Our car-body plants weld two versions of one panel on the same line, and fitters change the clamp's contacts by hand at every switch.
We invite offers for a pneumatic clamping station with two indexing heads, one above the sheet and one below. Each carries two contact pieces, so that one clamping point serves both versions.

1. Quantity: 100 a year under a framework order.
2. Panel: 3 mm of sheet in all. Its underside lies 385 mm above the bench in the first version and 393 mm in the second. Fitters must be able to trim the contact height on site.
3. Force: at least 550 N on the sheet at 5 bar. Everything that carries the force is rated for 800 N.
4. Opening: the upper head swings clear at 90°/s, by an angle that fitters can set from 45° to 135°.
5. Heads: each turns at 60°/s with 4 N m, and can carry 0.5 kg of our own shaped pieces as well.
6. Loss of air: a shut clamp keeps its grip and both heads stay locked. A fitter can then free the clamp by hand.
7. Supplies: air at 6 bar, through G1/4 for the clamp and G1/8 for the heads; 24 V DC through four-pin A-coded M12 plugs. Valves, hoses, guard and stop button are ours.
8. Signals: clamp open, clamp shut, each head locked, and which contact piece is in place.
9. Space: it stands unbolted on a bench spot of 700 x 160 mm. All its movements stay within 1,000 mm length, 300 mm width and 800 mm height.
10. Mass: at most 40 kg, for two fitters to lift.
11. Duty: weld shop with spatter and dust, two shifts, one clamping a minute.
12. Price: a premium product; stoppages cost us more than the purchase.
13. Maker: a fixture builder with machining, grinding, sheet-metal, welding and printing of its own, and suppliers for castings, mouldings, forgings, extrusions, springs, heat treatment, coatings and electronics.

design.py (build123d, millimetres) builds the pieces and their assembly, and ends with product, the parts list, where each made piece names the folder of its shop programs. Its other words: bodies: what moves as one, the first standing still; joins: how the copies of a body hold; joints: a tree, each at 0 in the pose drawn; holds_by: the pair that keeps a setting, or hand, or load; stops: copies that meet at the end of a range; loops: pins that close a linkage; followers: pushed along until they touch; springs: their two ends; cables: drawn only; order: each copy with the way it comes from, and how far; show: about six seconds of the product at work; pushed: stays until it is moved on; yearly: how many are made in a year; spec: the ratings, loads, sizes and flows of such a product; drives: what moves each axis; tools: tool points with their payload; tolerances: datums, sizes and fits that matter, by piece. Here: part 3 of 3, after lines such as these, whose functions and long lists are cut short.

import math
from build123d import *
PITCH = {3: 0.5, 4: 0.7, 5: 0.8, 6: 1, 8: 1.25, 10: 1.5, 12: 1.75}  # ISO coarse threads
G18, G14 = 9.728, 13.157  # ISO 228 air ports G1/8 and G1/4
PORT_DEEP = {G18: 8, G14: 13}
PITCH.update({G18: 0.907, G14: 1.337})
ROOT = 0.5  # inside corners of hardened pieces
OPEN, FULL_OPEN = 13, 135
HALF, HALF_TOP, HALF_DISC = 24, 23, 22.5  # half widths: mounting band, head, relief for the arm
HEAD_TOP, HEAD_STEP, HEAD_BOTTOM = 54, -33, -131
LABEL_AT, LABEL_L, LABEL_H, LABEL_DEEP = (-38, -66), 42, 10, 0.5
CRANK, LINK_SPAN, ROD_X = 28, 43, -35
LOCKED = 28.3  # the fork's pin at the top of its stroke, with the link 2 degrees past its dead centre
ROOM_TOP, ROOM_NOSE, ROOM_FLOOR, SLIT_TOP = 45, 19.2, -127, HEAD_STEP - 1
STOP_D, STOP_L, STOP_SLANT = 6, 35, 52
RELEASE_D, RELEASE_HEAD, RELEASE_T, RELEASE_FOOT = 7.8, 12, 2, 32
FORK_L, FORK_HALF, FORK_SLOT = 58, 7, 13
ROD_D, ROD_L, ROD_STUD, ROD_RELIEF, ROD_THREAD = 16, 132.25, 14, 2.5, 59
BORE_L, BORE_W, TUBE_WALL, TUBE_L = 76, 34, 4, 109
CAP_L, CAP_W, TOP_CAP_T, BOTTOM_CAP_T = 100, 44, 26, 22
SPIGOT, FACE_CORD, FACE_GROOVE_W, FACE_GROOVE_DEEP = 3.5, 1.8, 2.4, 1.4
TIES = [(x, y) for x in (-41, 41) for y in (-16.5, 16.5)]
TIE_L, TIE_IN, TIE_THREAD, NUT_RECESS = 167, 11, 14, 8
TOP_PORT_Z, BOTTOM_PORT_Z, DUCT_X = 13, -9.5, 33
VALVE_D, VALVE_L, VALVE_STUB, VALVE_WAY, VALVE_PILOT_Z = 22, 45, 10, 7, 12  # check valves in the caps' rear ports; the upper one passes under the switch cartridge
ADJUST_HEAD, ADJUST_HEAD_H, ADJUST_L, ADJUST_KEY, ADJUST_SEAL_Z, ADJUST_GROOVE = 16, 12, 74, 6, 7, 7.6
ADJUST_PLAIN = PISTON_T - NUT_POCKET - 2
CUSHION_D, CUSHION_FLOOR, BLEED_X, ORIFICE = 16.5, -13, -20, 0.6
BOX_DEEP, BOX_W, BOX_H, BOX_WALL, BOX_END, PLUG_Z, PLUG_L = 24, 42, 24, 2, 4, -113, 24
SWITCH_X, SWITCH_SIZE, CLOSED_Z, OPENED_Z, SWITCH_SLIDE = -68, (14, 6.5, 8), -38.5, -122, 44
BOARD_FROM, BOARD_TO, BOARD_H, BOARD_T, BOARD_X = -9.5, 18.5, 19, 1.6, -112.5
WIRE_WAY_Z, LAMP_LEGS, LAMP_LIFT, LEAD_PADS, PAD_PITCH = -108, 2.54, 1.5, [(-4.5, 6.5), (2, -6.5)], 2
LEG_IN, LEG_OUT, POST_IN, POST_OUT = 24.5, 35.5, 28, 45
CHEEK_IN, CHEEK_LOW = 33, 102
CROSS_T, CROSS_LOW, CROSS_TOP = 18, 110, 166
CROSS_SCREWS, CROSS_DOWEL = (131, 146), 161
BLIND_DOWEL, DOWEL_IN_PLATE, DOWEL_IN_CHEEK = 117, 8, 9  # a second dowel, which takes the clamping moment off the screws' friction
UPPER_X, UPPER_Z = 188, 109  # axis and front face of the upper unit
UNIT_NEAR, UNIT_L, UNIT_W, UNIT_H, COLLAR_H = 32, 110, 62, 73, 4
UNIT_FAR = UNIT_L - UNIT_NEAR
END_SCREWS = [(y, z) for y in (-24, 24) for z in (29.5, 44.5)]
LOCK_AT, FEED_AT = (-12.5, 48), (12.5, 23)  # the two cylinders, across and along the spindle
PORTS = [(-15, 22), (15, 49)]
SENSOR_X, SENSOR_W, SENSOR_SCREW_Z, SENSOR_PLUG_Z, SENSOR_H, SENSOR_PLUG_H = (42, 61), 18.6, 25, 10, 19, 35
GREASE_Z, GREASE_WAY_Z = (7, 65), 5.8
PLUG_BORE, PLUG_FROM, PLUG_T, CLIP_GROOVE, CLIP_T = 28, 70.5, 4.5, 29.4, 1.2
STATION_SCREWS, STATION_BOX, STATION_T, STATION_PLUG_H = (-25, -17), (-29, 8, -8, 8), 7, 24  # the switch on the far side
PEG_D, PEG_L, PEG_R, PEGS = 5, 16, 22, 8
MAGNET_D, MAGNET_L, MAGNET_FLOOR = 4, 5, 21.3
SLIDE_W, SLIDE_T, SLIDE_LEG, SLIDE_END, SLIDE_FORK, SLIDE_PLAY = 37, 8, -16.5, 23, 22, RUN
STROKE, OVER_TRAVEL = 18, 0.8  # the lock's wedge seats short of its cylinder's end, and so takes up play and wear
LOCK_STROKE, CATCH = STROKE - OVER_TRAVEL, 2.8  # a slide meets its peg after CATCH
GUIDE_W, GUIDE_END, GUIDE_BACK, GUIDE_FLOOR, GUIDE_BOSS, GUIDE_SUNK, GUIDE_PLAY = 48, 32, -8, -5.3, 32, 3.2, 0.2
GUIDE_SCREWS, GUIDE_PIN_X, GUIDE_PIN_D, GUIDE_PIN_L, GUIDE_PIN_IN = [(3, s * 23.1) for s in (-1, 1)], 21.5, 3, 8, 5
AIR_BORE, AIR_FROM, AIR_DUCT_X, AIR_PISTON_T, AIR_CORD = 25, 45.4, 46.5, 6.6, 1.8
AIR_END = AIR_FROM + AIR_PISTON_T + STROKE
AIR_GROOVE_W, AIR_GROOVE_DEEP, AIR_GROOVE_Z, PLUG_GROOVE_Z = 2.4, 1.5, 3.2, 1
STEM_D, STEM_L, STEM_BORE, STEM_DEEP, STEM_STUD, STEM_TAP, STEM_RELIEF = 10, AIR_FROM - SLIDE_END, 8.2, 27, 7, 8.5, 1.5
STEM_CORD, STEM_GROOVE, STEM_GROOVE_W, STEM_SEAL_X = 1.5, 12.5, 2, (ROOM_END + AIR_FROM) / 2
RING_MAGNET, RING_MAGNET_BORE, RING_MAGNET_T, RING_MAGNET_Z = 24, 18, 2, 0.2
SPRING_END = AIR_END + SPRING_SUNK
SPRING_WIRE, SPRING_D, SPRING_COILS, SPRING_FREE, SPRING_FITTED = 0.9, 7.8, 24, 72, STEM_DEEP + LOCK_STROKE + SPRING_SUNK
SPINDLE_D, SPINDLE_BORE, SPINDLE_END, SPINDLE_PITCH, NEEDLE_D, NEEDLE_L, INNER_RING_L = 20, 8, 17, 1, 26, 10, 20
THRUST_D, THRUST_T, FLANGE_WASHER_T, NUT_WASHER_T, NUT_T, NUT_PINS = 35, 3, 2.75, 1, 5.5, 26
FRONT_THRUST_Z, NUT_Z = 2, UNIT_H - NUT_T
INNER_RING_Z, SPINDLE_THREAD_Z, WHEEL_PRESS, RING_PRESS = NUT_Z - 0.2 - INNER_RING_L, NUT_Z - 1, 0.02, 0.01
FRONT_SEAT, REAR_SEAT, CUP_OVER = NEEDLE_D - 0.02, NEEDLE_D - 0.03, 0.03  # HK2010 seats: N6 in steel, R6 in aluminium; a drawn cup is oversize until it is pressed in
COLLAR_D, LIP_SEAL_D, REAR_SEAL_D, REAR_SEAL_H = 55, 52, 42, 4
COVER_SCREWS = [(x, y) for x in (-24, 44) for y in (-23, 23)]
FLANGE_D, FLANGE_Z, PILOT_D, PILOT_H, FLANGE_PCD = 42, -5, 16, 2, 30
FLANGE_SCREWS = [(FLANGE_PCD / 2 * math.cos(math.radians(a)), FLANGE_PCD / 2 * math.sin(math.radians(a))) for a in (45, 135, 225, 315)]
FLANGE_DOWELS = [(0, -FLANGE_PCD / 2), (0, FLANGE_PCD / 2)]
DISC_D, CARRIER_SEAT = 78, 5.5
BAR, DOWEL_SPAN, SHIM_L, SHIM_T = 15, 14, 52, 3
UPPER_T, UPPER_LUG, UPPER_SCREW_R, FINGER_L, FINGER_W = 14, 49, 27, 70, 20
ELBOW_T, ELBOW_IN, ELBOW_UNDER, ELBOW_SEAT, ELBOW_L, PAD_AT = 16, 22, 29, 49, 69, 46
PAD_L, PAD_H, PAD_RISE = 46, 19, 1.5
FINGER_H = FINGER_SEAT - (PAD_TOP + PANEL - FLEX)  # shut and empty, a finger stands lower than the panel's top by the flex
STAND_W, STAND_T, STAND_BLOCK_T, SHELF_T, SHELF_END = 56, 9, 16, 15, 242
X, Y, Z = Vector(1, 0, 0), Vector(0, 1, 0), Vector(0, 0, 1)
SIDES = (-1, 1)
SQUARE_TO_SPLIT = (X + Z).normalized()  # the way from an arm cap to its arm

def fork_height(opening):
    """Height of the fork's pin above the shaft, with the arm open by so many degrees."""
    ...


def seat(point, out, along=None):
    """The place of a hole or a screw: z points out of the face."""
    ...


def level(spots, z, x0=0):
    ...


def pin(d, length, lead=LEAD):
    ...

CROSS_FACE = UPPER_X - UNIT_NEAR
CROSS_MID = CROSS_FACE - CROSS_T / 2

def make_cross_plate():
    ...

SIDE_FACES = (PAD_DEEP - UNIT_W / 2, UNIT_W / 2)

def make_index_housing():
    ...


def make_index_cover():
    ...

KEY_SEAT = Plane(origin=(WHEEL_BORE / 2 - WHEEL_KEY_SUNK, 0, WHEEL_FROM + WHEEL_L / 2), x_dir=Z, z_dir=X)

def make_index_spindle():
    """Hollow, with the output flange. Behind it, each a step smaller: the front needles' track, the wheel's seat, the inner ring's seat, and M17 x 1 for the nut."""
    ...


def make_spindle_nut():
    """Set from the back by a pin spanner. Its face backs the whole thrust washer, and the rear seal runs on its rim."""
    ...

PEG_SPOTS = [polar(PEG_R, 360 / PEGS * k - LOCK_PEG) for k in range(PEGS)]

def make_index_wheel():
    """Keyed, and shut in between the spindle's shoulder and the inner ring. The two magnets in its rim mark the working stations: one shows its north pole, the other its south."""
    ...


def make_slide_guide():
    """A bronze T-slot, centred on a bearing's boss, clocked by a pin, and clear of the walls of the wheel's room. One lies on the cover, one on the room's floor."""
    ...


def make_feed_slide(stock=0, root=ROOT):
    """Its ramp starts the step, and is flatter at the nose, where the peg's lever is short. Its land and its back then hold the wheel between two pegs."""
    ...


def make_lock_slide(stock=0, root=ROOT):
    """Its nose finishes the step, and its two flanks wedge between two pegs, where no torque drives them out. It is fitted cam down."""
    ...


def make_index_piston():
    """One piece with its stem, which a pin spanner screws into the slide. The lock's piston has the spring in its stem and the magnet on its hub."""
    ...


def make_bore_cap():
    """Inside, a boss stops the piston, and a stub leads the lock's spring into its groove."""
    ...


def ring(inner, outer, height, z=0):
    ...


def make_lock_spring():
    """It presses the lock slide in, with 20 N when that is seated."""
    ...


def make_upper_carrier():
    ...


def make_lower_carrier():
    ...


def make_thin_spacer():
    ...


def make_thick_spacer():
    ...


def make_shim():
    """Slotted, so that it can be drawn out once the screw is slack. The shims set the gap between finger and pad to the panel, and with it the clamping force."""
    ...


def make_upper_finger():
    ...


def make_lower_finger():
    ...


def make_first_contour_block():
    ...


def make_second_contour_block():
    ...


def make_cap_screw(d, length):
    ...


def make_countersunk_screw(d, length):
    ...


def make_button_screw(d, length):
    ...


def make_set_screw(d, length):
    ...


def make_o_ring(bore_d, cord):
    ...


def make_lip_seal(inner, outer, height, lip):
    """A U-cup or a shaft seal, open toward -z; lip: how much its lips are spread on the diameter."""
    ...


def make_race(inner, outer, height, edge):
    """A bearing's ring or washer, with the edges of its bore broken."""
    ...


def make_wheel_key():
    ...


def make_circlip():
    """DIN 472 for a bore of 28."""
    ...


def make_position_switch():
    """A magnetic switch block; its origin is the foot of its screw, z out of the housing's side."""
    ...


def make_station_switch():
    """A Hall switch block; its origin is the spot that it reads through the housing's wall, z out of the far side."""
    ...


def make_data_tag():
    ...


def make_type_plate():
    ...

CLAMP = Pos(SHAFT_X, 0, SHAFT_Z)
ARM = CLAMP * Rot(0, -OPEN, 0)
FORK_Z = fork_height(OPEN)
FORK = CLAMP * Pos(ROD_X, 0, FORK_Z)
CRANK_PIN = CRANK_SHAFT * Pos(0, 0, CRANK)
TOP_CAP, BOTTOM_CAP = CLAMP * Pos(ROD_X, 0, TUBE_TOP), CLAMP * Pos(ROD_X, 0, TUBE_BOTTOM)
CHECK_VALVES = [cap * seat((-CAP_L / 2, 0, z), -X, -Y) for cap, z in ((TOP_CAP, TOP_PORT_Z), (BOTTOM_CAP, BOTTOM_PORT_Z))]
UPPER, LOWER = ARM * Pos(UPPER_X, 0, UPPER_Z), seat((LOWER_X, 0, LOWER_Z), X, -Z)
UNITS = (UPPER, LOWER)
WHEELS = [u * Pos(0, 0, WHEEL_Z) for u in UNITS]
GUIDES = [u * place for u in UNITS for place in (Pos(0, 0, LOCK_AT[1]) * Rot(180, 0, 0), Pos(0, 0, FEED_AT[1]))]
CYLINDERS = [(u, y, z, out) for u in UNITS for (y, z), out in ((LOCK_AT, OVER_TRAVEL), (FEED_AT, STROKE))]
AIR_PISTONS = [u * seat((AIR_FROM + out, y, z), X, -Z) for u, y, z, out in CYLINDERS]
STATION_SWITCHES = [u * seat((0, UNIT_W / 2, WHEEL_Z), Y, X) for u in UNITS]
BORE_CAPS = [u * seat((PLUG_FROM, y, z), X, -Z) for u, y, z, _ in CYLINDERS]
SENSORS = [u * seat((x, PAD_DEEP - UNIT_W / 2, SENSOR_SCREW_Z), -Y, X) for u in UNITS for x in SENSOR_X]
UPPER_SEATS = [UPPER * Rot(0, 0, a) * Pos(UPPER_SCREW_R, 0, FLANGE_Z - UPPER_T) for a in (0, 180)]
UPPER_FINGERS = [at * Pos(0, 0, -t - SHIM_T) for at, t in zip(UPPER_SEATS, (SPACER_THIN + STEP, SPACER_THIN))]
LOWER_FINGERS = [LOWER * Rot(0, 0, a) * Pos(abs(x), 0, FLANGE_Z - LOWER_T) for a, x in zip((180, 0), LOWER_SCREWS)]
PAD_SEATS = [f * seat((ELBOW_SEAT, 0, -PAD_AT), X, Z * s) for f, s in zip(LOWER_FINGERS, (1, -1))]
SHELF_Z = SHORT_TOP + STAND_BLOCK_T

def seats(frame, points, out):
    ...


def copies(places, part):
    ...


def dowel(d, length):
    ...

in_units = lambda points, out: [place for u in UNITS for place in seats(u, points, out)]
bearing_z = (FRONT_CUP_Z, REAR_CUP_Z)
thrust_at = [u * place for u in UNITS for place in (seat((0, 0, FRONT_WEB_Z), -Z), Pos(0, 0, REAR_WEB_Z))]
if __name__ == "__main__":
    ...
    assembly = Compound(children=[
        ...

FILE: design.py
        ARM * make_cross_plate(),  # Cross plate-1
        *copies([ARM * seat((CROSS_MID, s * (POST_OUT - 5.5), z), Y * s) for s in SIDES for z in CROSS_SCREWS], make_cap_screw(5, 16)),  # Cross screw
        *copies([ARM * seat((CROSS_MID, s * (CHEEK_IN - DOWEL_IN_PLATE), CROSS_DOWEL), Y * s) for s in SIDES], dowel(5, 20)),  # Cross dowel
        *copies([ARM * seat((CROSS_MID, s * (CHEEK_IN - DOWEL_IN_PLATE), BLIND_DOWEL), Y * s) for s in SIDES], dowel(5, 16)),  # Blind dowel
        *copies(seats(ARM, [(CROSS_FACE - CROSS_T + 0.5, y, UPPER_Z + z) for y, z in END_SCREWS], -X), make_cap_screw(6, 25)),  # End screw
        # Two indexing units: the upper one first
        *copies(UNITS, make_index_housing()),  # Index housing
        *copies(UNITS, make_index_cover()),  # Index cover
        *copies(in_units(level(COVER_SCREWS, 0), -Z), make_countersunk_screw(4, 10)),  # Cover screw
        *copies(UNITS, make_index_spindle()),  # Index spindle
        *copies(in_units([(0, 0, -COLLAR_H)], Z), make_lip_seal(FLANGE_D, LIP_SEAL_D, COLLAR_H, 0.5)),  # Spindle seal
        *copies(in_units([(0, 0, z) for z in bearing_z], Z), ring(NEEDLE_D - 2, NEEDLE_D + CUP_OVER, NEEDLE_L)),  # Needle cup
        *copies(in_units([(0, 0, z) for z in bearing_z], Z), ring(SPINDLE_D, NEEDLE_D - 2.04, NEEDLE_L - 2, 1)),  # Needle cage
        *copies(thrust_at, ring(SPINDLE_D + 0.4, THRUST_D, 1)),  # Thrust washer
        *copies(thrust_at, ring(SPINDLE_D + 0.04, THRUST_D - 0.4, THRUST_T - 1, 1)),  # Thrust cage
        *copies(in_units([(0, 0, FRONT_THRUST_Z)], Z), make_race(SPINDLE_D + 0.04, THRUST_D, FLANGE_WASHER_T, ROOT)),  # Flange washer
        *copies(in_units([(0, 0, NUT_Z)], -Z), ring(SPINDLE_D + 0.04, THRUST_D, NUT_WASHER_T)),  # Nut washer
        *copies(in_units([(0, 0, INNER_RING_Z)], Z), make_race(SPINDLE_END, SPINDLE_D, INNER_RING_L, 0.3)),  # Inner ring
        *copies(in_units([(0, 0, NUT_Z)], Z), make_spindle_nut()),  # Spindle nut
        *copies(in_units([(0, 0, UNIT_H - REAR_SEAL_H)], Z), make_lip_seal(THRUST_D, REAR_SEAL_D, REAR_SEAL_H, 0.5)),  # Rear seal
        *copies(WHEELS, make_index_wheel()),  # Index wheel
        *copies([u * KEY_SEAT.location for u in UNITS], make_wheel_key()),  # Wheel key
        *copies([place for w in WHEELS for place in seats(w, level(PEG_SPOTS, -PEG_L / 2), Z)], dowel(PEG_D, PEG_L)),  # Wheel peg
        *copies([w * seat(Y * (s * MAGNET_FLOOR), Y * s) for w in WHEELS for s in SIDES], pin(MAGNET_D, MAGNET_L, 0.15)),  # Station magnet
        *copies(GUIDES, make_slide_guide()),  # Slide guide
        *copies([place for g in GUIDES for place in seats(g, level(GUIDE_SCREWS, SLIDE_T / 2 - GUIDE_SUNK), Z)], make_cap_screw(3, 14)),  # Guide screw
        *copies([g * Pos(GUIDE_PIN_X, 0, GUIDE_BACK - GUIDE_PIN_IN) for g in GUIDES], dowel(GUIDE_PIN_D, GUIDE_PIN_L)),  # Guide pin
        *copies(GUIDES[::2], make_lock_slide()),  # Lock slide
        *copies([g * Pos(STROKE, 0, 0) for g in GUIDES[1::2]], make_feed_slide()),  # Feed slide
        *copies(AIR_PISTONS, make_index_piston()),  # Index piston
        *copies([p * Pos(0, 0, AIR_GROOVE_Z + AIR_GROOVE_W / 2) for p in AIR_PISTONS], make_o_ring(21.7, AIR_CORD)),  # Index piston seal
        *copies([u * seat((STEM_SEAL_X, y, z), X) for u, y, z, _ in CYLINDERS], make_o_ring(9.75, STEM_CORD)),  # Slide seal
        *copies(AIR_PISTONS[::2], ring(RING_MAGNET_BORE, RING_MAGNET, RING_MAGNET_T, RING_MAGNET_Z)),  # Piston magnet
        *copies(in_units([(SPRING_END - SPRING_FITTED, *LOCK_AT)], X), make_lock_spring()),  # Lock spring
        *copies(BORE_CAPS, make_bore_cap()),  # Bore cap
        *copies([c * Pos(0, 0, PLUG_GROOVE_Z + AIR_GROOVE_W / 2) for c in BORE_CAPS], make_o_ring(23.7, AIR_CORD)),  # Cap seal
        *copies([c * Pos(0, 0, PLUG_T) for c in BORE_CAPS], make_circlip()),  # Cap circlip
        *copies([u * seat((AIR_DUCT_X, face - s * 0.5, z), Y * s) for u in UNITS for (_, z), face, s in zip(PORTS, SIDE_FACES, SIDES)], make_set_screw(4, 5)),  # Duct plug
        *copies(in_units([(0, 0.3 - UNIT_W / 2, z) for z in GREASE_Z], -Y), make_set_screw(3, 3)),  # Grease plug
        *copies(SENSORS, make_position_switch()),  # Position switch
        *copies([s * Pos(0, 0, SENSOR_H) for s in SENSORS], make_button_screw(4, 25)),  # Switch screw
        *copies(STATION_SWITCHES, make_station_switch()),  # Station switch
        *copies([s * Pos(x, 0, STATION_T) for s in STATION_SWITCHES for x in STATION_SCREWS], make_cap_screw(3, 12)),  # Station screw
        # The two heads
        UPPER * make_upper_carrier(),  # Upper carrier-1
        LOWER * make_lower_carrier(),  # Lower carrier-1
        *copies(in_units(level(FLANGE_SCREWS, FLANGE_Z - CARRIER_SEAT), -Z), make_cap_screw(6, 12)),  # Carrier screw
        *copies(in_units(level(FLANGE_DOWELS, FLANGE_Z - 7), Z), dowel(6, 12)),  # Carrier dowel
        UPPER_SEATS[0] * make_thick_spacer(),  # Thick spacer-1
        UPPER_SEATS[1] * make_thin_spacer(),  # Thin spacer-1
        *copies([UPPER_FINGERS[0] * Rot(0, 0, 180), UPPER_FINGERS[1], *PAD_SEATS], make_shim()),  # Shim
        *copies(UPPER_FINGERS, make_upper_finger()),  # Upper finger
        UPPER_FINGERS[0] * seat((0, 0, -BAR), -Z) * make_cap_screw(6, 40),  # Long finger screw-1
        UPPER_FINGERS[1] * seat((0, 0, -BAR), -Z) * make_cap_screw(6, 35),  # Short finger screw-1
        *copies([at * Pos(a * DOWEL_SPAN, 0, -22) for at in UPPER_SEATS for a in SIDES], dowel(5, 32)),  # Finger dowel
        *copies(LOWER_FINGERS, make_lower_finger()),  # Lower finger
        *copies([f * seat((0, 0, -ELBOW_T), -Z) for f in LOWER_FINGERS], make_cap_screw(8, 25)),  # Lower finger screw
        *copies([f * Pos(a * DOWEL_SPAN, 0, -10) for f in LOWER_FINGERS for a in SIDES], dowel(5, 20)),  # Lower finger dowel
        PAD_SEATS[0] * Pos(0, 0, SHIM_T) * make_first_contour_block(),  # First contour block-1
        PAD_SEATS[1] * Pos(0, 0, SHIM_T) * make_second_contour_block(),  # Second contour block-1
        *copies([p * seat((0, 0, ELBOW_UNDER - ELBOW_SEAT), -Z) for p in PAD_SEATS], make_cap_screw(6, 30)),  # Block screw
        *copies([p * Pos(a * DOWEL_SPAN, 0, -12) for p in PAD_SEATS for a in SIDES], dowel(5, 24)),  # Block dowel
        *copies([CLAMP * seat((-77, -HALF, -64), -Y, X), TOP_CAP * seat((-39, -CAP_W / 2, 12), -Y, X), BOTTOM_CAP * seat((-23, -CAP_W / 2, -11), -Y, X),
                 ARM * seat((24, -POST_OUT, 140), -Y, X), ARM * seat((121, -POST_OUT, 151), -Y, X), seat((166, -STAND_W / 2, SHELF_Z - 6), -Y, X)], make_data_tag()),  # Data tag
        CLAMP * seat((LABEL_AT[0], LABEL_DEEP - HALF, LABEL_AT[1]), -Y, X) * make_type_plate(),  # Type plate-1
    ])


# ---------------------------------------------------------------- the product
def some(name, last=1, first=1):
    return [f"{name}-{n}" for n in range(first, last + 1)]


def each(*counted):
    """All copies of names, or of (name, count)."""
    return [copy for item in counted for copy in (some(*item) if isinstance(item, tuple) else some(item))]


def of(unit, *counted):
    """The copies in one indexing unit: 0 is the upper, 1 the lower."""
    pairs = [item if isinstance(item, tuple) else (item, 1) for item in counted]
    return [copy for name, count in pairs for copy in some(name, (unit + 1) * count, unit * count + 1)]


def spot(frame, point=(0, 0, 0)):
    return [round(c, 4) for c in (frame * Pos(*point)).position]


def way(frame, direction):
    return [round(c, 6) for c in (frame * Pos(*direction)).position - frame.position]


def put(names, direction=None, travel=40, frame=Location()):
    step = {"put": [names] if isinstance(names, str) else names}
    return {**step, "from": way(frame, direction), "travel": travel} if direction else step


def group(name, *steps):
    return {"group": name, "steps": list(steps)}


def stretch_on(name):
    return {"put": [name], "in_place": "opened"}


def made(folder, material, finish, *threads):
    return {"folder": folder, "material": material, "finish": finish, **({"threads": list(threads)} if threads else {})}


def bought(name, material, finish, grams, *threads):
    return {"bought": name, "material": material, "finish": finish, "grams": grams, **({"threads": list(threads)} if threads else {})}


def thread(male, d, pitch, start, end):
    return {"male": male, "d": d, "pitch": pitch, "from": list(start), "to": list(end)}


def port(d, mouth, out):
    return thread(False, d, PITCH[d], mouth, Vector(mouth) - out * PORT_DEEP[d])


def fastener(name, finish="blackened steel"):
    return {"bought": name, "finish": finish}


def hard_dowel(d, length):
    return bought(f"hardened dowel pin {d} m6 x {length}, steel, ISO 8734", "steel", "steel", round(d * d * length * 0.0062, 1))


ALUMINIUM, CAST, MILD, C45, TOUGH, CASE = "aluminium 6061-T6", "aluminium A356", "mild steel S235", "steel C45", "alloy steel 42CrMo4", "case-hardening steel 16MnCr5"
STRONG_ALUMINIUM, BEARING, SHEET, BRONZE = "aluminium 7075-T6", "bearing steel 100Cr6", "steel DC01", "phosphor bronze"
BLACK, BLACK_PAINT, SILVER, WHITE = "blackened steel", "#28282a paint", "aluminium", "#eeeeea paint"
NEEDLE = bought("drawn cup needle bearing HK2010, 20 x 26 x 10", "steel", "steel", 6)
THRUST = "thrust needle bearing AXK2035 with washer AS2035, 20 x 35 x 3"
HEADS = ("upper", "lower")


def cylinder_body(unit, k):
    """k is 0 for the lock cylinder, 1 for the feed cylinder."""
    n = 2 * unit + k + 1
    return [f"Index piston-{n}", f"Index piston seal-{n}"] + (of(unit, "Feed slide") if k else of(unit, "Lock slide", "Piston magnet"))


def spindle_body(unit):
    return of(unit, "Index spindle", ("Needle cage", 2), ("Thrust cage", 2), "Flange washer", "Nut washer", "Inner ring", "Spindle nut", "Index wheel", "Wheel key", ("Wheel peg", PEGS),
              ("Station magnet", 2), ("Carrier screw", 4), ("Carrier dowel", 2), ("Shim", 2))


def unit_joints(unit):
    name, frame, on = HEADS[unit], UNITS[unit], ("arm", "frame")[unit]
    slide_on = lambda kind, at, span: {"name": f"{name} {kind}", "type": "slide", "on": on, "moves": f"{name} {kind}", "at": spot(frame, (SLIDE_END, *at)), "axis": way(frame, X), "range": span}
    return [{"name": f"{name} index", "type": "hinge", "on": on, "moves": f"{name} head", "at": spot(frame), "axis": way(frame, -Z)},
            {**slide_on("lock", LOCK_AT, [0, LOCK_STROKE]), "holds_by": "load"},
            {**slide_on("feed", FEED_AT, [-STROKE, 0]), "after": {f"{name} lock": LOCK_STROKE}, "holds_by": [cylinder_body(unit, 1)[1], *of(unit, "Index housing")]}]

def unit_joins(unit):
    housing, cover, wheel, spindle, magnet = of(unit, "Index housing", "Index cover", "Index wheel", "Index spindle", "Piston magnet")
    cups, pistons, pins = [of(unit, (name, 2)) for name in ("Needle cup", "Index piston", "Guide pin")]
    pressed = [(p, wheel) for p in of(unit, ("Wheel peg", PEGS))] + [(p, spindle) for p in of(unit, ("Carrier dowel", 2), "Index wheel", "Inner ring")]
    pressed += [(p, cover) for p in [cups[0], pins[1], *of(unit, "Spindle seal")]] + [(p, housing) for p in [cups[1], pins[0], *of(unit, "Rear seal")]]
    # The magnets are bonded; nut and piston stems have thread locker, the duct plugs thread sealant
    glued = [(magnet, pistons[0]), (of(unit, "Spindle nut")[0], spindle), *zip(pistons, of(unit, "Lock slide", "Feed slide"))]
    glued += [(p, wheel) for p in of(unit, ("Station magnet", 2))] + [(p, housing) for p in of(unit, ("Duct plug", 2))]
    return [[a, b, "press"] for a, b in pressed] + [[a, b, "glue"] for a, b in glued] + [[c, housing, "snap"] for c in of(unit, ("Cap circlip", 2))]


def unit_steps(unit):
    name, frame = HEADS[unit], UNITS[unit]
    go = lambda names, direction, travel=40: put(names, direction, travel, frame)
    cup, cage, washer, rollers, magnets, guides, stem_seals, caps, cap_seals, ducts, sensors = [of(unit, (n, 2)) for n in (
        "Needle cup", "Needle cage", "Thrust washer", "Thrust cage", "Station magnet", "Slide guide", "Slide seal", "Bore cap", "Cap seal", "Duct plug", "Position switch")]
    guide_screws, pins = of(unit, ("Guide screw", 4)), of(unit, ("Guide pin", 2))
    steps = [put(of(unit, "Index housing")), *map(stretch_on, stem_seals), go([cup[1], cage[1]], -Z, 70), go(pins[0], -Z, 70),
             group(f"{name} rear guide", put(guides[0]), go(of(unit, "Lock slide"), X, 60)), go(f"@{name} rear guide", -Z, 70), go(guide_screws[:2], -Z, 70),
             group(f"{name} spindle", put(of(unit, "Index spindle")), go(of(unit, ("Carrier dowel", 2)), -Z), go(of(unit, "Flange washer"), Z, 80), go([washer[0], rollers[0]], Z, 80),
                   group(f"{name} cover", put(of(unit, "Index cover")), go([cup[0], cage[0]], Z), go(of(unit, "Spindle seal"), -Z), go(pins[1], Z), go(guides[1], Z),
                         go(guide_screws[2:], Z), go(of(unit, "Feed slide"), X)), go(f"@{name} cover", Z, 90), go(of(unit, "Wheel key"), X),
                   group(f"{name} wheel", put(of(unit, "Index wheel")), go(of(unit, ("Wheel peg", PEGS)), Z), go(magnets[0], -Y), go(magnets[1], Y)), go(f"@{name} wheel", Z, 60),
                   go(of(unit, "Inner ring"), Z)),
             go(f"@{name} spindle", -Z, 90), go(of(unit, ("Cover screw", 4)), -Z), go([washer[1], rollers[1]], Z), *[go(n, Z) for n in of(unit, "Nut washer", "Spindle nut", "Rear seal")]]
    for k, kind in enumerate(("lock", "feed")):
        piston, seal, _, *magnet = cylinder_body(unit, k)
        steps += [group(f"{name} {kind}", put(piston), stretch_on(seal), *[go(m, -X) for m in magnet]), go(f"@{name} {kind}", X, 80), *([] if k else [go(of(unit, "Lock spring"), X, 60)]),
                  group(f"{name} {kind} cap", put(caps[k]), stretch_on(cap_seals[k])), go(f"@{name} {kind} cap", X), go(ducts[k], (-Y, Y)[k]), go(sensors[k], -Y)]
    return group(f"{name} unit", *steps, go(of(unit, ("Cap circlip", 2)), X), go(of(unit, ("Switch screw", 2), ("Grease plug", 2)), -Y), go(of(unit, "Station switch"), Y),
                 go(of(unit, ("Station screw", 2)), Y))


def air(port, chamber, **words):
    return {"of": "air", "bar": 6, "in": port, "out": chamber, **words}


def unit_flows(unit):
    """The first port drives the lock in and the feed out, the second the feed in and the lock out."""
    name, frame = HEADS[unit], UNITS[unit]
    states = {}, {"open": {f"{name} lock": LOCK_STROKE, f"{name} feed": -STROKE}}
    return [air(spot(frame, (UNIT_FAR - 3, *port)), spot(frame, ((AIR_FROM + AIR_END) / 2, y, z + STEM_D)), **state) for port, state in zip(PORTS, states) for y, z in (LOCK_AT, FEED_AT)]


def index_step(seconds):
    """Both heads turn by 45 degrees. Each slide enters up to its peg before the other leaves, and then drives the wheel on."""
    strokes = ("feed", -CATCH), ("lock", LOCK_STROKE), ("feed", -STROKE), ("lock", LOCK_STROKE - CATCH), ("feed", 0), ("lock", 0)
    return [{"move": {f"{name} {kind}": to for name in HEADS}, "seconds": seconds * share} for (kind, to), share in zip(strokes, (0.06, 0.2, 0.24) * 2)]


product = {
    "name": "Clamping station with toggle clamp and two indexing heads",
    "yearly": 100,
    "pieces": {
        "Base plate": made("base_plate", MILD, BLACK),
        "Tall riser": made("tall_riser", CAST, WHITE),
        "Short riser": made("short_riser", CAST, WHITE),
        "Clamp bracket": made("clamp_bracket", MILD, BLACK),
        "Spacer block": made("spacer_block", MILD, BLACK),
        "Unit bracket": made("unit_bracket", MILD, BLACK),
        "Near shell": made("near_shell", ALUMINIUM, SILVER, *[thread(False, 6, 1, (ROD_X + x, y, HEAD_BOTTOM), (ROD_X + x, y, HEAD_BOTTOM + TIE_IN + 1)) for x, y in TIES if y < 0]),
        "Far shell": made("far_shell", ALUMINIUM, SILVER, *[thread(False, 6, 1, (ROD_X + x, y, HEAD_BOTTOM), (ROD_X + x, y, HEAD_BOTTOM + TIE_IN + 1)) for x, y in TIES if y > 0]),
        "Reaction block": made("reaction_block", "tool steel O1", "steel"),
        "Release pin": made("release_pin", TOUGH, BLACK),
        "Crank shaft": made("crank_shaft", TOUGH, "steel"),
        "Crank pin": made("crank_pin", BEARING, "steel"),
        "Link": made("link", TOUGH, "steel"),
        "Rod fork": made("rod_fork", TOUGH, "steel", thread(False, 10, 1.5, (0, 0, -FORK_L), (0, 0, ROD_STUD + 1 - FORK_L))),
        "Fork pin": made("fork_pin", BEARING, "steel"),
        "Guide roller": made("guide_roller", BEARING, "steel"),
        "Switch flag": made("switch_flag", SHEET, "zinc steel"),
        "Piston rod": made("piston_rod", C45, "chrome", thread(True, 10, 1.5, (0, 0, ROD_RELIEF), (0, 0, ROD_STUD)), thread(False, 10, 1.5, (0, 0, -ROD_L), (0, 0, ROD_THREAD - ROD_L))),
        "Clamp piston": made("clamp_piston", ALUMINIUM, SILVER),
        "Adjusting screw": made("adjusting_screw", C45, BLACK, thread(True, 10, 1.5, (0, 0, ADJUST_PLAIN), (0, 0, ADJUST_L))),
        "Top cap": made("top_cap", ALUMINIUM, SILVER, *[port(G14, (s * CAP_L / 2, 0, TOP_PORT_Z), X * s) for s in SIDES]),
        "Rod bush": made("rod_bush", BRONZE, "bronze"),
        "Cylinder tube": made("cylinder_tube", "aluminium 6063-T6", SILVER),
        "Bottom cap": made("bottom_cap", ALUMINIUM, SILVER, port(G14, (-CAP_L / 2, 0, BOTTOM_PORT_Z), -X)),
        "Tie rod": made("tie_rod", C45, "zinc steel", thread(True, 6, 1, (0, 0, 0), (0, 0, TIE_THREAD)), thread(True, 6, 1, (0, 0, TIE_L - TIE_THREAD), (0, 0, TIE_L))),
        "Cartridge rail": made("cartridge_rail", "PA12", "black plastic"),
        "Plug housing": made("plug_housing", "PA12", "#77797c plastic"),
        "Lamp board": made("lamp_board", "FR4", "green plastic"),
        "Clamp arm": made("clamp_arm", STRONG_ALUMINIUM, "#3a3a3a paint"),
        "Arm cap": made("arm_cap", TOUGH, BLACK),
        "Near cheek": made("near_cheek", ALUMINIUM, BLACK_PAINT),
        "Far cheek": made("far_cheek", ALUMINIUM, BLACK_PAINT),
        "Cross plate": made("cross_plate", ALUMINIUM, BLACK_PAINT),
        "Index housing": made("index_housing", ALUMINIUM, SILVER, *[port(G18, (UNIT_FAR - 1, *at), X) for at in PORTS]),
        "Index cover": made("index_cover", C45, BLACK),
        "Index spindle": made("index_spindle", CASE, BLACK, thread(True, SPINDLE_END, SPINDLE_PITCH, (0, 0, SPINDLE_THREAD_Z), (0, 0, UNIT_H))),
        "Spindle nut": made("spindle_nut", C45, BLACK, thread(False, SPINDLE_END, SPINDLE_PITCH, (0, 0, 0), (0, 0, NUT_T))),
        "Index wheel": made("index_wheel", TOUGH, "steel"),
        "Slide guide": made("slide_guide", BRONZE, "bronze"),
        "Lock slide": made("lock_slide", CASE, "steel", thread(False, 5, PITCH[5], (SLIDE_END + OVER_TRAVEL, FEED_AT[0], 0), (SLIDE_END + OVER_TRAVEL - STEM_TAP, FEED_AT[0], 0))),
        "Feed slide": made("feed_slide", CASE, "steel", thread(False, 5, PITCH[5], (SLIDE_END, FEED_AT[0], 0), (SLIDE_END - STEM_TAP, FEED_AT[0], 0))),
        "Index piston": made("index_piston", STRONG_ALUMINIUM, SILVER, thread(True, 5, PITCH[5], (0, 0, -STEM_L - STEM_RELIEF), (0, 0, -STEM_L - STEM_STUD))),
        "Lock spring": made("lock_spring", "spring steel", "steel"),
        "Bore cap": made("bore_cap", ALUMINIUM, SILVER),
        "Upper carrier": made("upper_carrier", C45, BLACK),
        "Lower carrier": made("lower_carrier", C45, BLACK),
        "Thick spacer": made("thick_spacer", MILD, BLACK),
        "Thin spacer": made("thin_spacer", MILD, BLACK),
        "Shim": made("shim", SHEET, BLACK),
        "Upper finger": made("upper_finger", C45, BLACK),
        "Lower finger": made("lower_finger", C45, BLACK),
        "First contour block": made("first_contour_block", C45, BLACK),
        "Second contour block": made("second_contour_block", C45, BLACK),
        **{name: fastener(f"ISO4762 {size}") for name, size in (
            ("Foot screw", "M12x40"), ("Crown screw", "M8x35"), ("Clamp screw", "M8x40"), ("Shelf screw", "M8x30"), ("Unit screw", "M8x20"), ("Shell screw", "M8x30"), ("Flag screw", "M3x6"),
            ("Cartridge screw", "M4x35"), ("Arm cap screw", "M6x25"), ("Cheek screw", "M6x45"), ("Sunk cheek screw", "M6x40"), ("Cross screw", "M5x16"), ("End screw", "M6x25"),
            ("Carrier screw", "M6x12"), ("Long finger screw", "M6x40"), ("Short finger screw", "M6x35"), ("Lower finger screw", "M8x25"), ("Block screw", "M6x30"),
            ("Guide screw", "M3x14"), ("Station screw", "M3x12"))},
        "Foot washer": fastener("ISO7089 M12", "zinc steel"),
        "Unit washer": fastener("ISO7089 M8"),
        "Cover screw": fastener("ISO10642 M4x10"),
        "Proximity screw": fastener("ISO7380 M3x6"),
        "Switch screw": fastener("ISO7380 M4x25", "zinc steel"),
        "Duct plug": fastener("ISO4026 M4x5"),
        "Grease plug": fastener("ISO4026 M3x3"),
        "Board screw": fastener("TAPPING 2.2x6.5", "zinc steel"),
        "Piston nut": fastener("ISO4035 M10", "zinc steel"),
        "Tie nut": fastener("ISO4032 M6", "zinc steel"),
        **{name: hard_dowel(*size) for name, size in (
            ("Foot dowel", (8, 32)), ("Crown dowel", (6, 20)), ("Clamp dowel", (8, 20)), ("Shelf dowel", (6, 20)), ("Unit dowel", (6, 16)), ("Shell dowel", (5, 40)), ("Stop pin", (STOP_D, STOP_L)),
            ("Cheek dowel", (6, 24)), ("Cross dowel", (5, 20)), ("Blind dowel", (5, 16)), ("Wheel peg", (PEG_D, PEG_L)), ("Guide pin", (GUIDE_PIN_D, GUIDE_PIN_L)), ("Carrier dowel", (6, 12)), ("Finger dowel", (5, 32)),
            ("Lower finger dowel", (5, 20)), ("Block dowel", (5, 24)))},
        "Wheel key": bought("parallel key DIN6885 A 4 x 4 x 10, steel C45", C45, "steel", 1.15),
        "Link bush": bought("wrapped composite bush 12 x 14 x 10", "steel", "bronze", 3.06),
        "Roller needles": bought("needle bearing without rings or cage, 12 x 15 x 9.8: 28 needle rollers 1.5 x 9.8, DIN 5402", "steel", "steel", 3.8),
        "Roller shim": bought("shim ring 12 x 18 x 1, steel, DIN 988", "steel", "steel", 1.1),
        "Shaft bush": bought("flanged composite bush 25 x 28 x 11.5, flange 35", "steel", "bronze", 14.7),
        "Rod seal": bought("rod seal 16 x 24 x 5, polyurethane u-cup", "TPU", "blue plastic", 1.2),
        "Spindle seal": bought("shaft seal G 42 x 52 x 4, NBR", "rubber NBR", "black rubber", 3),
        "Rear seal": bought("shaft seal G 35 x 42 x 4, NBR", "rubber NBR", "black rubber", 2),
        "Clamp piston seal": bought("O-ring 54 x 3, NBR", "rubber NBR", "black rubber", 1.6),
        "Tube seal": bought("O-ring 61.5 x 1.8, NBR", "rubber NBR", "black rubber", 0.6),
        "Screw seal": bought("O-ring 7.5 x 1.5, NBR", "rubber NBR", "black rubber", 0.1),
        "Cushion ring": bought("O-ring 15.5 x 2.5, NBR", "rubber NBR", "black rubber", 0.3),
        "Cushion restrictor": bought("restrictor screw M4 x 5 with 0.6 orifice, hexagon socket 2", "brass", "brass", 0.4, thread(True, 4, PITCH[4], (0, 0, 0), (0, 0, -5))),
        "Slide seal": bought("O-ring 10 x 1.5, NBR", "rubber NBR", "black rubber", 0.1),
        "Index piston seal": bought("O-ring 21.2 x 1.8, NBR", "rubber NBR", "black rubber", 0.2),
        "Cap seal": bought("O-ring 23.6 x 1.8, NBR", "rubber NBR", "black rubber", 0.3),
        "Port plug": bought("screw plug DIN908 G1/4, steel, hexagon socket 6", "steel", "zinc steel", 16, thread(True, G14, PITCH[G14], (0, 0, 0), (0, 0, -12))),
        "Key plug": bought("screw plug DIN908 G1/8, steel, hexagon socket 5", "steel", "zinc steel", 7, thread(True, G18, PITCH[G18], (0, 0, 0), (0, 0, -8))),
        "Port ring": bought("flat sealing ring DIN 7603 14 x 18 x 1.5, copper", "copper", "copper", 1.3),
        "Check valve": bought("pilot-operated check valve G1/4, male to female, with captive seal, hand vent and M5 pilot port", "brass", "nickel", 100,
                              thread(True, G14, PITCH[G14], (0, 0, 0), (0, 0, -VALVE_STUB)), port(G14, (0, 0, VALVE_L), Z)),
        "Key ring": bought("flat sealing ring DIN 7603 10 x 14 x 1, copper", "copper", "copper", 0.6),
        "Needle cup": NEEDLE,
        "Needle cage": NEEDLE,
        "Thrust washer": bought(THRUST, "steel", "steel", 5),
        "Thrust cage": bought(THRUST, "steel", "steel", 6),
        "Flange washer": bought("thrust bearing washer LS2035, 20 x 35 x 2.75", "steel", "steel", 14),
        "Nut washer": bought("thrust bearing washer AS2035, 20 x 35 x 1", "steel", "steel", 5),
        "Inner ring": bought("needle bearing inner ring IR 17 x 20 x 20", "steel", "steel", 13.5),
        "Cap circlip": bought("bore circlip DIN 472 28 x 1.2, groove 29.4 x 1.3", "spring steel", "steel", 1.8),
        "Piston magnet": bought("ring magnet 24 x 18 x 2, magnetised along, neodymium", "steel", "nickel", 3),
        "Station magnet": {"bought": "MAGNET 4x5"},
        "Station switch": bought("Hall switch 10-30 V DC 200 mA with M12 plug, one PNP output for each pole, 3 mT", "PBT-GF30", "black plastic", 14),
        "Position switch": bought("magnetic cylinder switch 10-30 V DC 200 mA PNP with M12 plug", "PBT-GF30", "black plastic", 28),
        "Proximity switch": bought("inductive proximity switch 10-30 V DC 100 mA PNP, senses at 3 mm, block 14 x 8 x 6.5", "PBT-GF30", "black plastic", 2, thread(False, 3, 0.5, (0, SWITCH_SIZE[1] / 2, 0), (0, SWITCH_SIZE[1] / 2 - 5, 0))),
        "Cartridge plug": bought("M12 panel plug, A-coded, 4 solder pins, 4 A", "brass", "nickel", 14),
        "Open lamp": {"bought": "LED 3", "finish": "yellow plastic"},
        "Power lamp": {"bought": "LED 3", "finish": "green plastic"},
        "Closed lamp": {"bought": "LED 3", "finish": "red plastic"},
        "Data tag": bought("self-adhesive RFID data tag 18 x 18 x 1", "PET", "black plastic", 0.5),
        "Type plate": bought("self-adhesive type plate 41 x 9 x 0.5, aluminium", ALUMINIUM, "#9a9c9e paint", 0.5),
    },
    "bodies": {
        "frame": ["Base plate-1"],
        "arm": each("Crank shaft", "Crank pin", "Clamp arm", ("Arm cap", 2), ("Arm cap screw", 4), "Near cheek", "Far cheek", ("Cheek screw", 2), ("Sunk cheek screw", 2), ("Cheek dowel", 2), "Cross plate",
                    ("Cross screw", 4), ("Cross dowel", 2), ("Blind dowel", 2), ("End screw", 4)) + some("Data tag", 5, 4)
        + of(0, "Index housing", "Index cover", ("Cover screw", 4), ("Guide screw", 4), ("Guide pin", 2), "Spindle seal", "Rear seal", "Lock spring", "Station switch", *[(name, 2) for name in (
            "Needle cup", "Thrust washer", "Slide guide", "Slide seal", "Bore cap", "Cap seal", "Cap circlip", "Duct plug", "Grease plug", "Position switch", "Switch screw", "Station screw")]),
        "link": each("Link", ("Link bush", 2)),
        "rod": each("Rod fork", "Fork pin", ("Guide roller", 2), ("Roller needles", 2), ("Roller shim", 2), "Switch flag", ("Flag screw", 2), "Piston rod", "Clamp piston", "Clamp piston seal",
                    "Adjusting screw", "Screw seal", "Piston nut"),
        "release": ["Release pin-1"],
        "upper head": spindle_body(0) + each("Upper carrier", "Thick spacer", "Thin spacer", ("Upper finger", 2), "Long finger screw", "Short finger screw", ("Finger dowel", 4)),
        "lower head": spindle_body(1) + each("Lower carrier", ("Lower finger", 2), ("Lower finger screw", 2), ("Lower finger dowel", 4), "First contour block", "Second contour block", ("Block screw", 2), ("Block dowel", 4)),
        **{f"{name} {kind}": cylinder_body(unit, k) for unit, name in enumerate(HEADS) for k, kind in enumerate(("lock", "feed"))},
    },
    "joins": [[pin_name, seat_name, "press"] for names, seat_name in (
        (some("Foot dowel", 4), "Base plate-1"), (some("Crown dowel", 2), "Tall riser-1"), (some("Crown dowel", 4, 3), "Short riser-1"), (some("Clamp dowel", 2), "Clamp bracket-1"),
        (some("Shelf dowel", 2), "Unit bracket-1"), (some("Unit dowel", 2), "Index housing-2"), (["Shaft bush-1"], "Near shell-1"), (each(("Shell dowel", 2), "Stop pin") + ["Shaft bush-2"], "Far shell-1"),
        (some("Link bush", 2), "Link-1"), (each("Rod seal", "Rod bush"), "Top cap-1"), (["Cheek dowel-1"], "Near cheek-1"), (["Cheek dowel-2"], "Far cheek-1"), (each(("Cross dowel", 2), ("Blind dowel", 2)), "Cross plate-1"),
        (some("Finger dowel", 4), "Upper carrier-1"), (some("Lower finger dowel", 4), "Lower carrier-1"), (some("Block dowel", 2), "Lower finger-1"), (some("Block dowel", 4, 3), "Lower finger-2")) for pin_name in names]
    + [[name, "Lamp board-1", "solder"] for name in each("Open lamp", "Power lamp", "Closed lamp", "Cartridge plug")]
    + [[tag, name, "glue"] for tag, name in zip(some("Data tag", 6), each("Near shell", "Top cap", "Bottom cap", "Clamp arm", "Near cheek", "Spacer block"))]
    + [["Type plate-1", "Near shell-1", "glue"], ["Cartridge plug-1", "Plug housing-1", "glue"]] + unit_joins(0) + unit_joins(1)
    # Thread locker; every other screw of arm and heads has it too, and all cap screws are of class 12.9
    + [[a, b, "glue"] for a, b in (each("Piston nut", "Adjusting screw"), each("Piston rod", "Rod fork"), each("Cushion restrictor", "Bottom cap"),
                                   *[(s, "Rod fork-1") for s in some("Flag screw", 2)], *zip(some("Tie nut", 4), some("Tie rod", 4)))],
    # "load" is the air, which moves and holds the arm and the slides; without air, a feed slide stays by the friction of its piston's ring
    "joints": [
        {"name": "clamp", "type": "hinge", "on": "frame", "moves": "arm", "at": spot(CLAMP), "axis": [0, -1, 0], "range": [-OPEN, FULL_OPEN - OPEN], "holds_by": "load"},
        {"name": "link", "type": "hinge", "on": "arm", "moves": "link", "at": spot(CRANK_PIN), "axis": [0, 1, 0]},
        {"name": "rod", "type": "slide", "on": "frame", "moves": "rod", "at": spot(FORK), "axis": [0, 0, 1], "range": [fork_height(FULL_OPEN) - FORK_Z, LOCKED - FORK_Z]},
        {"name": "release", "type": "slide", "on": "frame", "moves": "release", "at": spot(CLAMP, (ROD_X, 0, HEAD_TOP)), "axis": [0, 0, 1], "range": [0, ROOM_TOP - RELEASE_FOOT - RELEASE_T]},
        *unit_joints(0), *unit_joints(1)],
    "stops": [{"joint": "clamp", "at": -OPEN, "between": ["Crank shaft-1", "Stop pin-1"]}, {"joint": "clamp", "at": FULL_OPEN - OPEN, "between": ["Clamp piston-1", "Bottom cap-1"]},
              {"joint": "rod", "at": LOCKED - FORK_Z, "between": ["Guide roller-1", "Reaction block-1"]}],
    "loops": [{"between": ["link", "rod"], "at": spot(FORK), "axis": [0, 1, 0]}],
    "followers": [{"joint": "release", "between": ["Release pin-1", "Link-1"], "toward": -1}]
    + [{"joint": f"{name} index", "between": of(unit, "Index wheel", "Feed slide", "Lock slide"), "pushed": True} for unit, name in enumerate(HEADS)],
    "springs": [{"copy": f"Lock spring-{unit + 1}", "from": [f"{name} lock", spot(UNITS[unit], (SPRING_END - SPRING_FITTED, *LOCK_AT))], "to": [("arm", "frame")[unit], spot(UNITS[unit], (SPRING_END, *LOCK_AT))]}
                for unit, name in enumerate(HEADS)],
    # Air, 6 bar: the flat cylinder (2336 mm2) gives 1400 N. After friction the toggle makes of that 24 N m when wide open, 32 N m in mid-swing
    # and 200 N m as it shuts (160 at 5 bar, the rating), and stays shut without air. It has no brake elsewhere: pilot check valves hold the open arm.
    # The toggle alone holds 800 N m; the station is rated by its heads, for 800 N between finger and pad.
    # Each index cylinder (25 bore) drives its slide in with 295 N and out with 247 N. Through either cam that is 5 N m or more at the spindle when greased, 4.5 at a friction of 0.17.
    # One 5/2 valve serves a unit, throttled at its exhausts; at rest it holds the lock in. The slide that enters has the larger area and starts first;
    # the other leaves only when that one stands on its peg, so the wheel is never free. Without air, spring and wedge keep the lock in.
    # Apart from the two check valves, all valves, throttles, hoses and the guard belong to the plant.
    "drives": [{"joint": "clamp", "by": ["Cylinder tube-1", "Clamp piston-1"], "rated": 20, "peak": 160, "speed": 90, "brake": False}]
    + [{"joint": f"{name} index", "by": of(unit, "Index housing", "Index spindle"), "rated": 4, "peak": 4.9, "speed": 60, "brake": True} for unit, name in enumerate(HEADS)],
    "tools": [{"on": "Upper finger-1", "at": spot(UPPER_FINGERS[0], (1 - UPPER_SCREW_R + FINGER_L - BAR / 2, 0, -FINGER_H)), "payload_kg": 0.5},
              {"on": "First contour block-1", "at": spot(PAD_SEATS[0], (0, 0, SHIM_T + PAD_H)), "payload_kg": 0.5}],
    # One rail: 24 V DC, 0.5 A, from the plant's controller, whose cables end at the seven M12 plugs.
    # Cartridge plug: 1 is +24 V, 2 "shut", 3 is 0 V, 4 "open". Two three-core leads join its lamp board to the two proximity switches (PNP, 100 mA).
    # Each of the four position switches (PNP, 200 mA) has a plug of its own, and reports its unit's lock slide in or out.
    # Each station switch (PNP, 200 mA) has its own plug too: 4 is "first contact piece in place", 2 "second". The controller steps a head until it reads the one
    # that it wants, and shuts the clamp only when both heads read the same and both locks are in.
    # There is no motor; the plant's stop button stops its valves. The "open" switch's lead has a loop of slack for its slot.
    "cables": [{"d": 2, "finish": "black rubber", "through": [["frame", spot(CLAMP, p), list(d)] for p, d in points]} for points in (
        [((SWITCH_X - SWITCH_SIZE[0] / 2, -1.5, CLOSED_Z - 2), (-1, 0, 0)), ((-81, -1.5, CLOSED_Z - 9), (0, 0, -1)), ((-81, -1.5, WIRE_WAY_Z + 8), (0, 0, -1)),
         ((-88, -1.5, WIRE_WAY_Z + 1.2), (-1, 0, 0)), ((BOARD_X + BOARD_T, LEAD_PADS[0][0], PLUG_Z + LEAD_PADS[0][1]), (-1, 0, 0))],
        [((SWITCH_X, 1, OPENED_Z + SWITCH_SIZE[2] / 2), (0, 0, 1)), ((SWITCH_X, 1, -90), (0, 0, 1)), ((SWITCH_X - 6.5, 1, -83.5), (-1, 0, 0)), ((-81, 1, -90), (0, 0, -1)),
         ((-81, 1, WIRE_WAY_Z + 6), (0, 0, -1)), ((-88, 0.8, WIRE_WAY_Z - 1), (-1, 0, 0)),
         ((-97, 0.5, WIRE_WAY_Z - 1), (-1, 0, 0)), ((BOARD_X + BOARD_T, LEAD_PADS[1][0], PLUG_Z + LEAD_PADS[1][1]), (-1, 0, 0))])],
    # The walls of a guide's channel are finished in one set-up with its bore, and gauged: their play is the locked head's play
    "tolerances": {"Slide guide": {"general": "ISO 2768-mK", "datums": [[GUIDE_END - 3, 0, GUIDE_BACK], [0, 0, (GUIDE_BACK + GUIDE_FLOOR) / 2]],
                                   "features": [{"at": [GUIDE_PIN_X, s * SLIDE_W / 2, SLIDE_T / 4], "place": 0.02} for s in SIDES]}},
    "order": [
        put("Base plate-1"), put(some("Foot dowel", 4), Z), put(each("Tall riser", "Short riser"), Z), put(some("Foot washer", 8), Z), put(some("Foot screw", 8), Z, 50),
        put(some("Crown dowel", 4), Z), put(each("Clamp bracket", "Spacer block"), Z), put(some("Crown screw", 8), -Z), put(some("Clamp dowel", 2), -X),
        group("clamp", put("Far shell-1"), put("Shaft bush-2", -Y), put(each(("Shell dowel", 2), "Stop pin"), -Y, 50),
              group("toggle", put("Crank shaft-1"), group("link", put("Link-1"), put(some("Link bush", 2), Y)), put("@link", Z), put("Crank pin-1", -Y), put("Rod fork-1", -Z), put("Fork pin-1", -Y),
                    *[put(f"{name}-{n}", Y * s) for n, s in zip((1, 2), SIDES) for name in ("Guide roller", "Roller needles", "Roller shim")],
                    put("Switch flag-1", -X), put(some("Flag screw", 2), -X), put("Piston rod-1", -Z), put("Reaction block-1", -X, 50), put("Release pin-1", Z)), put("@toggle", -Y, 70),
              group("near half", put("Near shell-1"), put("Shaft bush-1", Y)), put("@near half", -Y, 50), put(some("Shell screw", 2), -Y), put(some("Tie rod", 4), -Z),
              group("top cap", put("Top cap-1"), put("Rod seal-1", Z), put("Rod bush-1", Z), put("Port ring-1", X), put("Port plug-1", X), put("Check valve-1", -X), put("Tube seal-1", -Z)), put("@top cap", -Z, 170),
              group("piston", put("Adjusting screw-1"), stretch_on("Screw seal-1"), put("Clamp piston-1", Z, 90), put("Piston nut-1", Z, 70), stretch_on("Clamp piston seal-1")), put("@piston", -Z, 160),
              put("Cylinder tube-1", -Z, 140),
              group("bottom cap", put("Bottom cap-1"), stretch_on("Cushion ring-1"), put("Cushion restrictor-1", Z), put("Tube seal-2", Z), put("Key ring-1", -Z), put("Key plug-1", -Z), put("Check valve-2", -X)), put("@bottom cap", -Z), put(some("Tie nut", 4), -Z),
              group("rail", put("Cartridge rail-1"), put(some("Proximity switch", 2), -Y), put(some("Proximity screw", 2), Y)), put("@rail", -X),
              group("plug box", put("Plug housing-1"), put("Cartridge plug-1", -X), group("board", put("Lamp board-1"), put(each("Open lamp", "Power lamp", "Closed lamp"), -X)), put("@board", X),
                    put(some("Board screw", 2), X)), put("@plug box", -X), put("Cartridge screw-1", -X)),
        put("@clamp", -X), put(some("Clamp screw", 4), X, 70),
        unit_steps(1), group("lower stand", put("@lower unit"), put(some("Unit dowel", 2), X), group("unit bracket", put("Unit bracket-1"), put(some("Shelf dowel", 2), -Z)),
                             put("@unit bracket", X), put(some("Unit washer", 4), X), put(some("Unit screw", 4), X)),
        put("@lower stand", Z, 140), put(some("Shelf screw", 4), Z),
        group("lower carrier", put("Lower carrier-1"), put(some("Lower finger dowel", 4), -X)), put("@lower carrier", -X), put(of(1, ("Carrier screw", 4)), -X),
        *[step for n, (name, at) in enumerate(zip(("First", "Second"), PAD_SEATS)) for step in (
            group(f"{name} pad", put(f"Lower finger-{n + 1}"), put(of(n, ("Block dowel", 2)), Z, 40, at), put(f"Shim-{n + 3}", Z, 20, at), put(f"{name} contour block-1", Z, 20, at), put(f"Block screw-{n + 1}", -Z, 40, at)),
            put(f"@{name} pad", -X, 20))], put(some("Lower finger screw", 2), -X),
        put("Clamp arm-1", SQUARE_TO_SPLIT, 100, ARM), put(some("Arm cap", 2), -SQUARE_TO_SPLIT, 40, ARM), put(some("Arm cap screw", 4), -SQUARE_TO_SPLIT, 40, ARM),
        unit_steps(0), group("adapter", put("@upper unit"), put("Cross plate-1", -X, 20, ARM), put(some("End screw", 4), -X, 40, ARM), put(each("Cross dowel", "Blind dowel"), -Y),
                             put(["Cross dowel-2", "Blind dowel-2"], Y),
                             put("Near cheek-1", -Y), put("Far cheek-1", Y), put(some("Cross screw", 2), -Y), put(some("Cross screw", 4, 3), Y), put(some("Cheek dowel", 2), -X, 30, ARM),
                             group("upper carrier", put("Upper carrier-1"), put(some("Finger dowel", 4), -Z, 40, ARM)), put("@upper carrier", -Z, 30, ARM),
                             put(of(0, ("Carrier screw", 4)), -Z, 40, ARM), put(each("Thick spacer", "Thin spacer"), -Z, 40, ARM),
                             put(some("Shim", 2), -Z, 40, ARM), put(some("Upper finger", 2), -Z, 40, ARM), put(each("Long finger screw", "Short finger screw"), -Z, 60, ARM)),
        put("@adapter", X, 30, ARM), put(each(("Cheek screw", 2), ("Sunk cheek screw", 2)), -X, 50, ARM), put(each(("Data tag", 6), "Type plate"), -Y, 10)],
    "show": [{"move": {"clamp": -OPEN}, "seconds": 0.4}, {"move": {"clamp": 90 - OPEN}, "seconds": 1}, *index_step(0.75) * 4,
             {"move": {"clamp": -OPEN}, "seconds": 1}, {"light": True, "seconds": 0.5}, {"move": {"clamp": 0}, "seconds": 0.4}],
    "spec": {"grams": 34800,
             "volts": 24,
             "mates": [["Check valve-1", "G1/4"], ["Check valve-2", "G1/4"], ["Index housing-1", "G1/8"], ["Index housing-2", "G1/8"]],
             "work": [{"drive": "rod", "by": "fluid", "out": "clamp", "travel": FULL_OPEN, "newtons": 20000, "rated": 1400}],
             "loads": [{"in": name, "bar": 6} for name in each("Cylinder tube", ("Index housing", 2))]
             + [{"on": "First contour block-1", "newtons": 800, "way": [0, 0, -1], "at": spot(PAD_SEATS[0], (0, 0, SHIM_T + PAD_H))}, {"joint": "clamp", "newton_metres": 200}]
             + [{"joint": f"{name} index", "newton_metres": 4} for name in HEADS],
             "flows": [air(spot(CHECK_VALVES[1], (0, 0, VALVE_L - 2)), spot(BOTTOM_CAP, (BLEED_X, 0, SPIGOT + 3))),
                       air(spot(CHECK_VALVES[0], (0, 0, VALVE_L - 2)), spot(TOP_CAP, (-BORE_W / 2, 0, -SPIGOT - 3)))]
             + unit_flows(0) + unit_flows(1)},
}
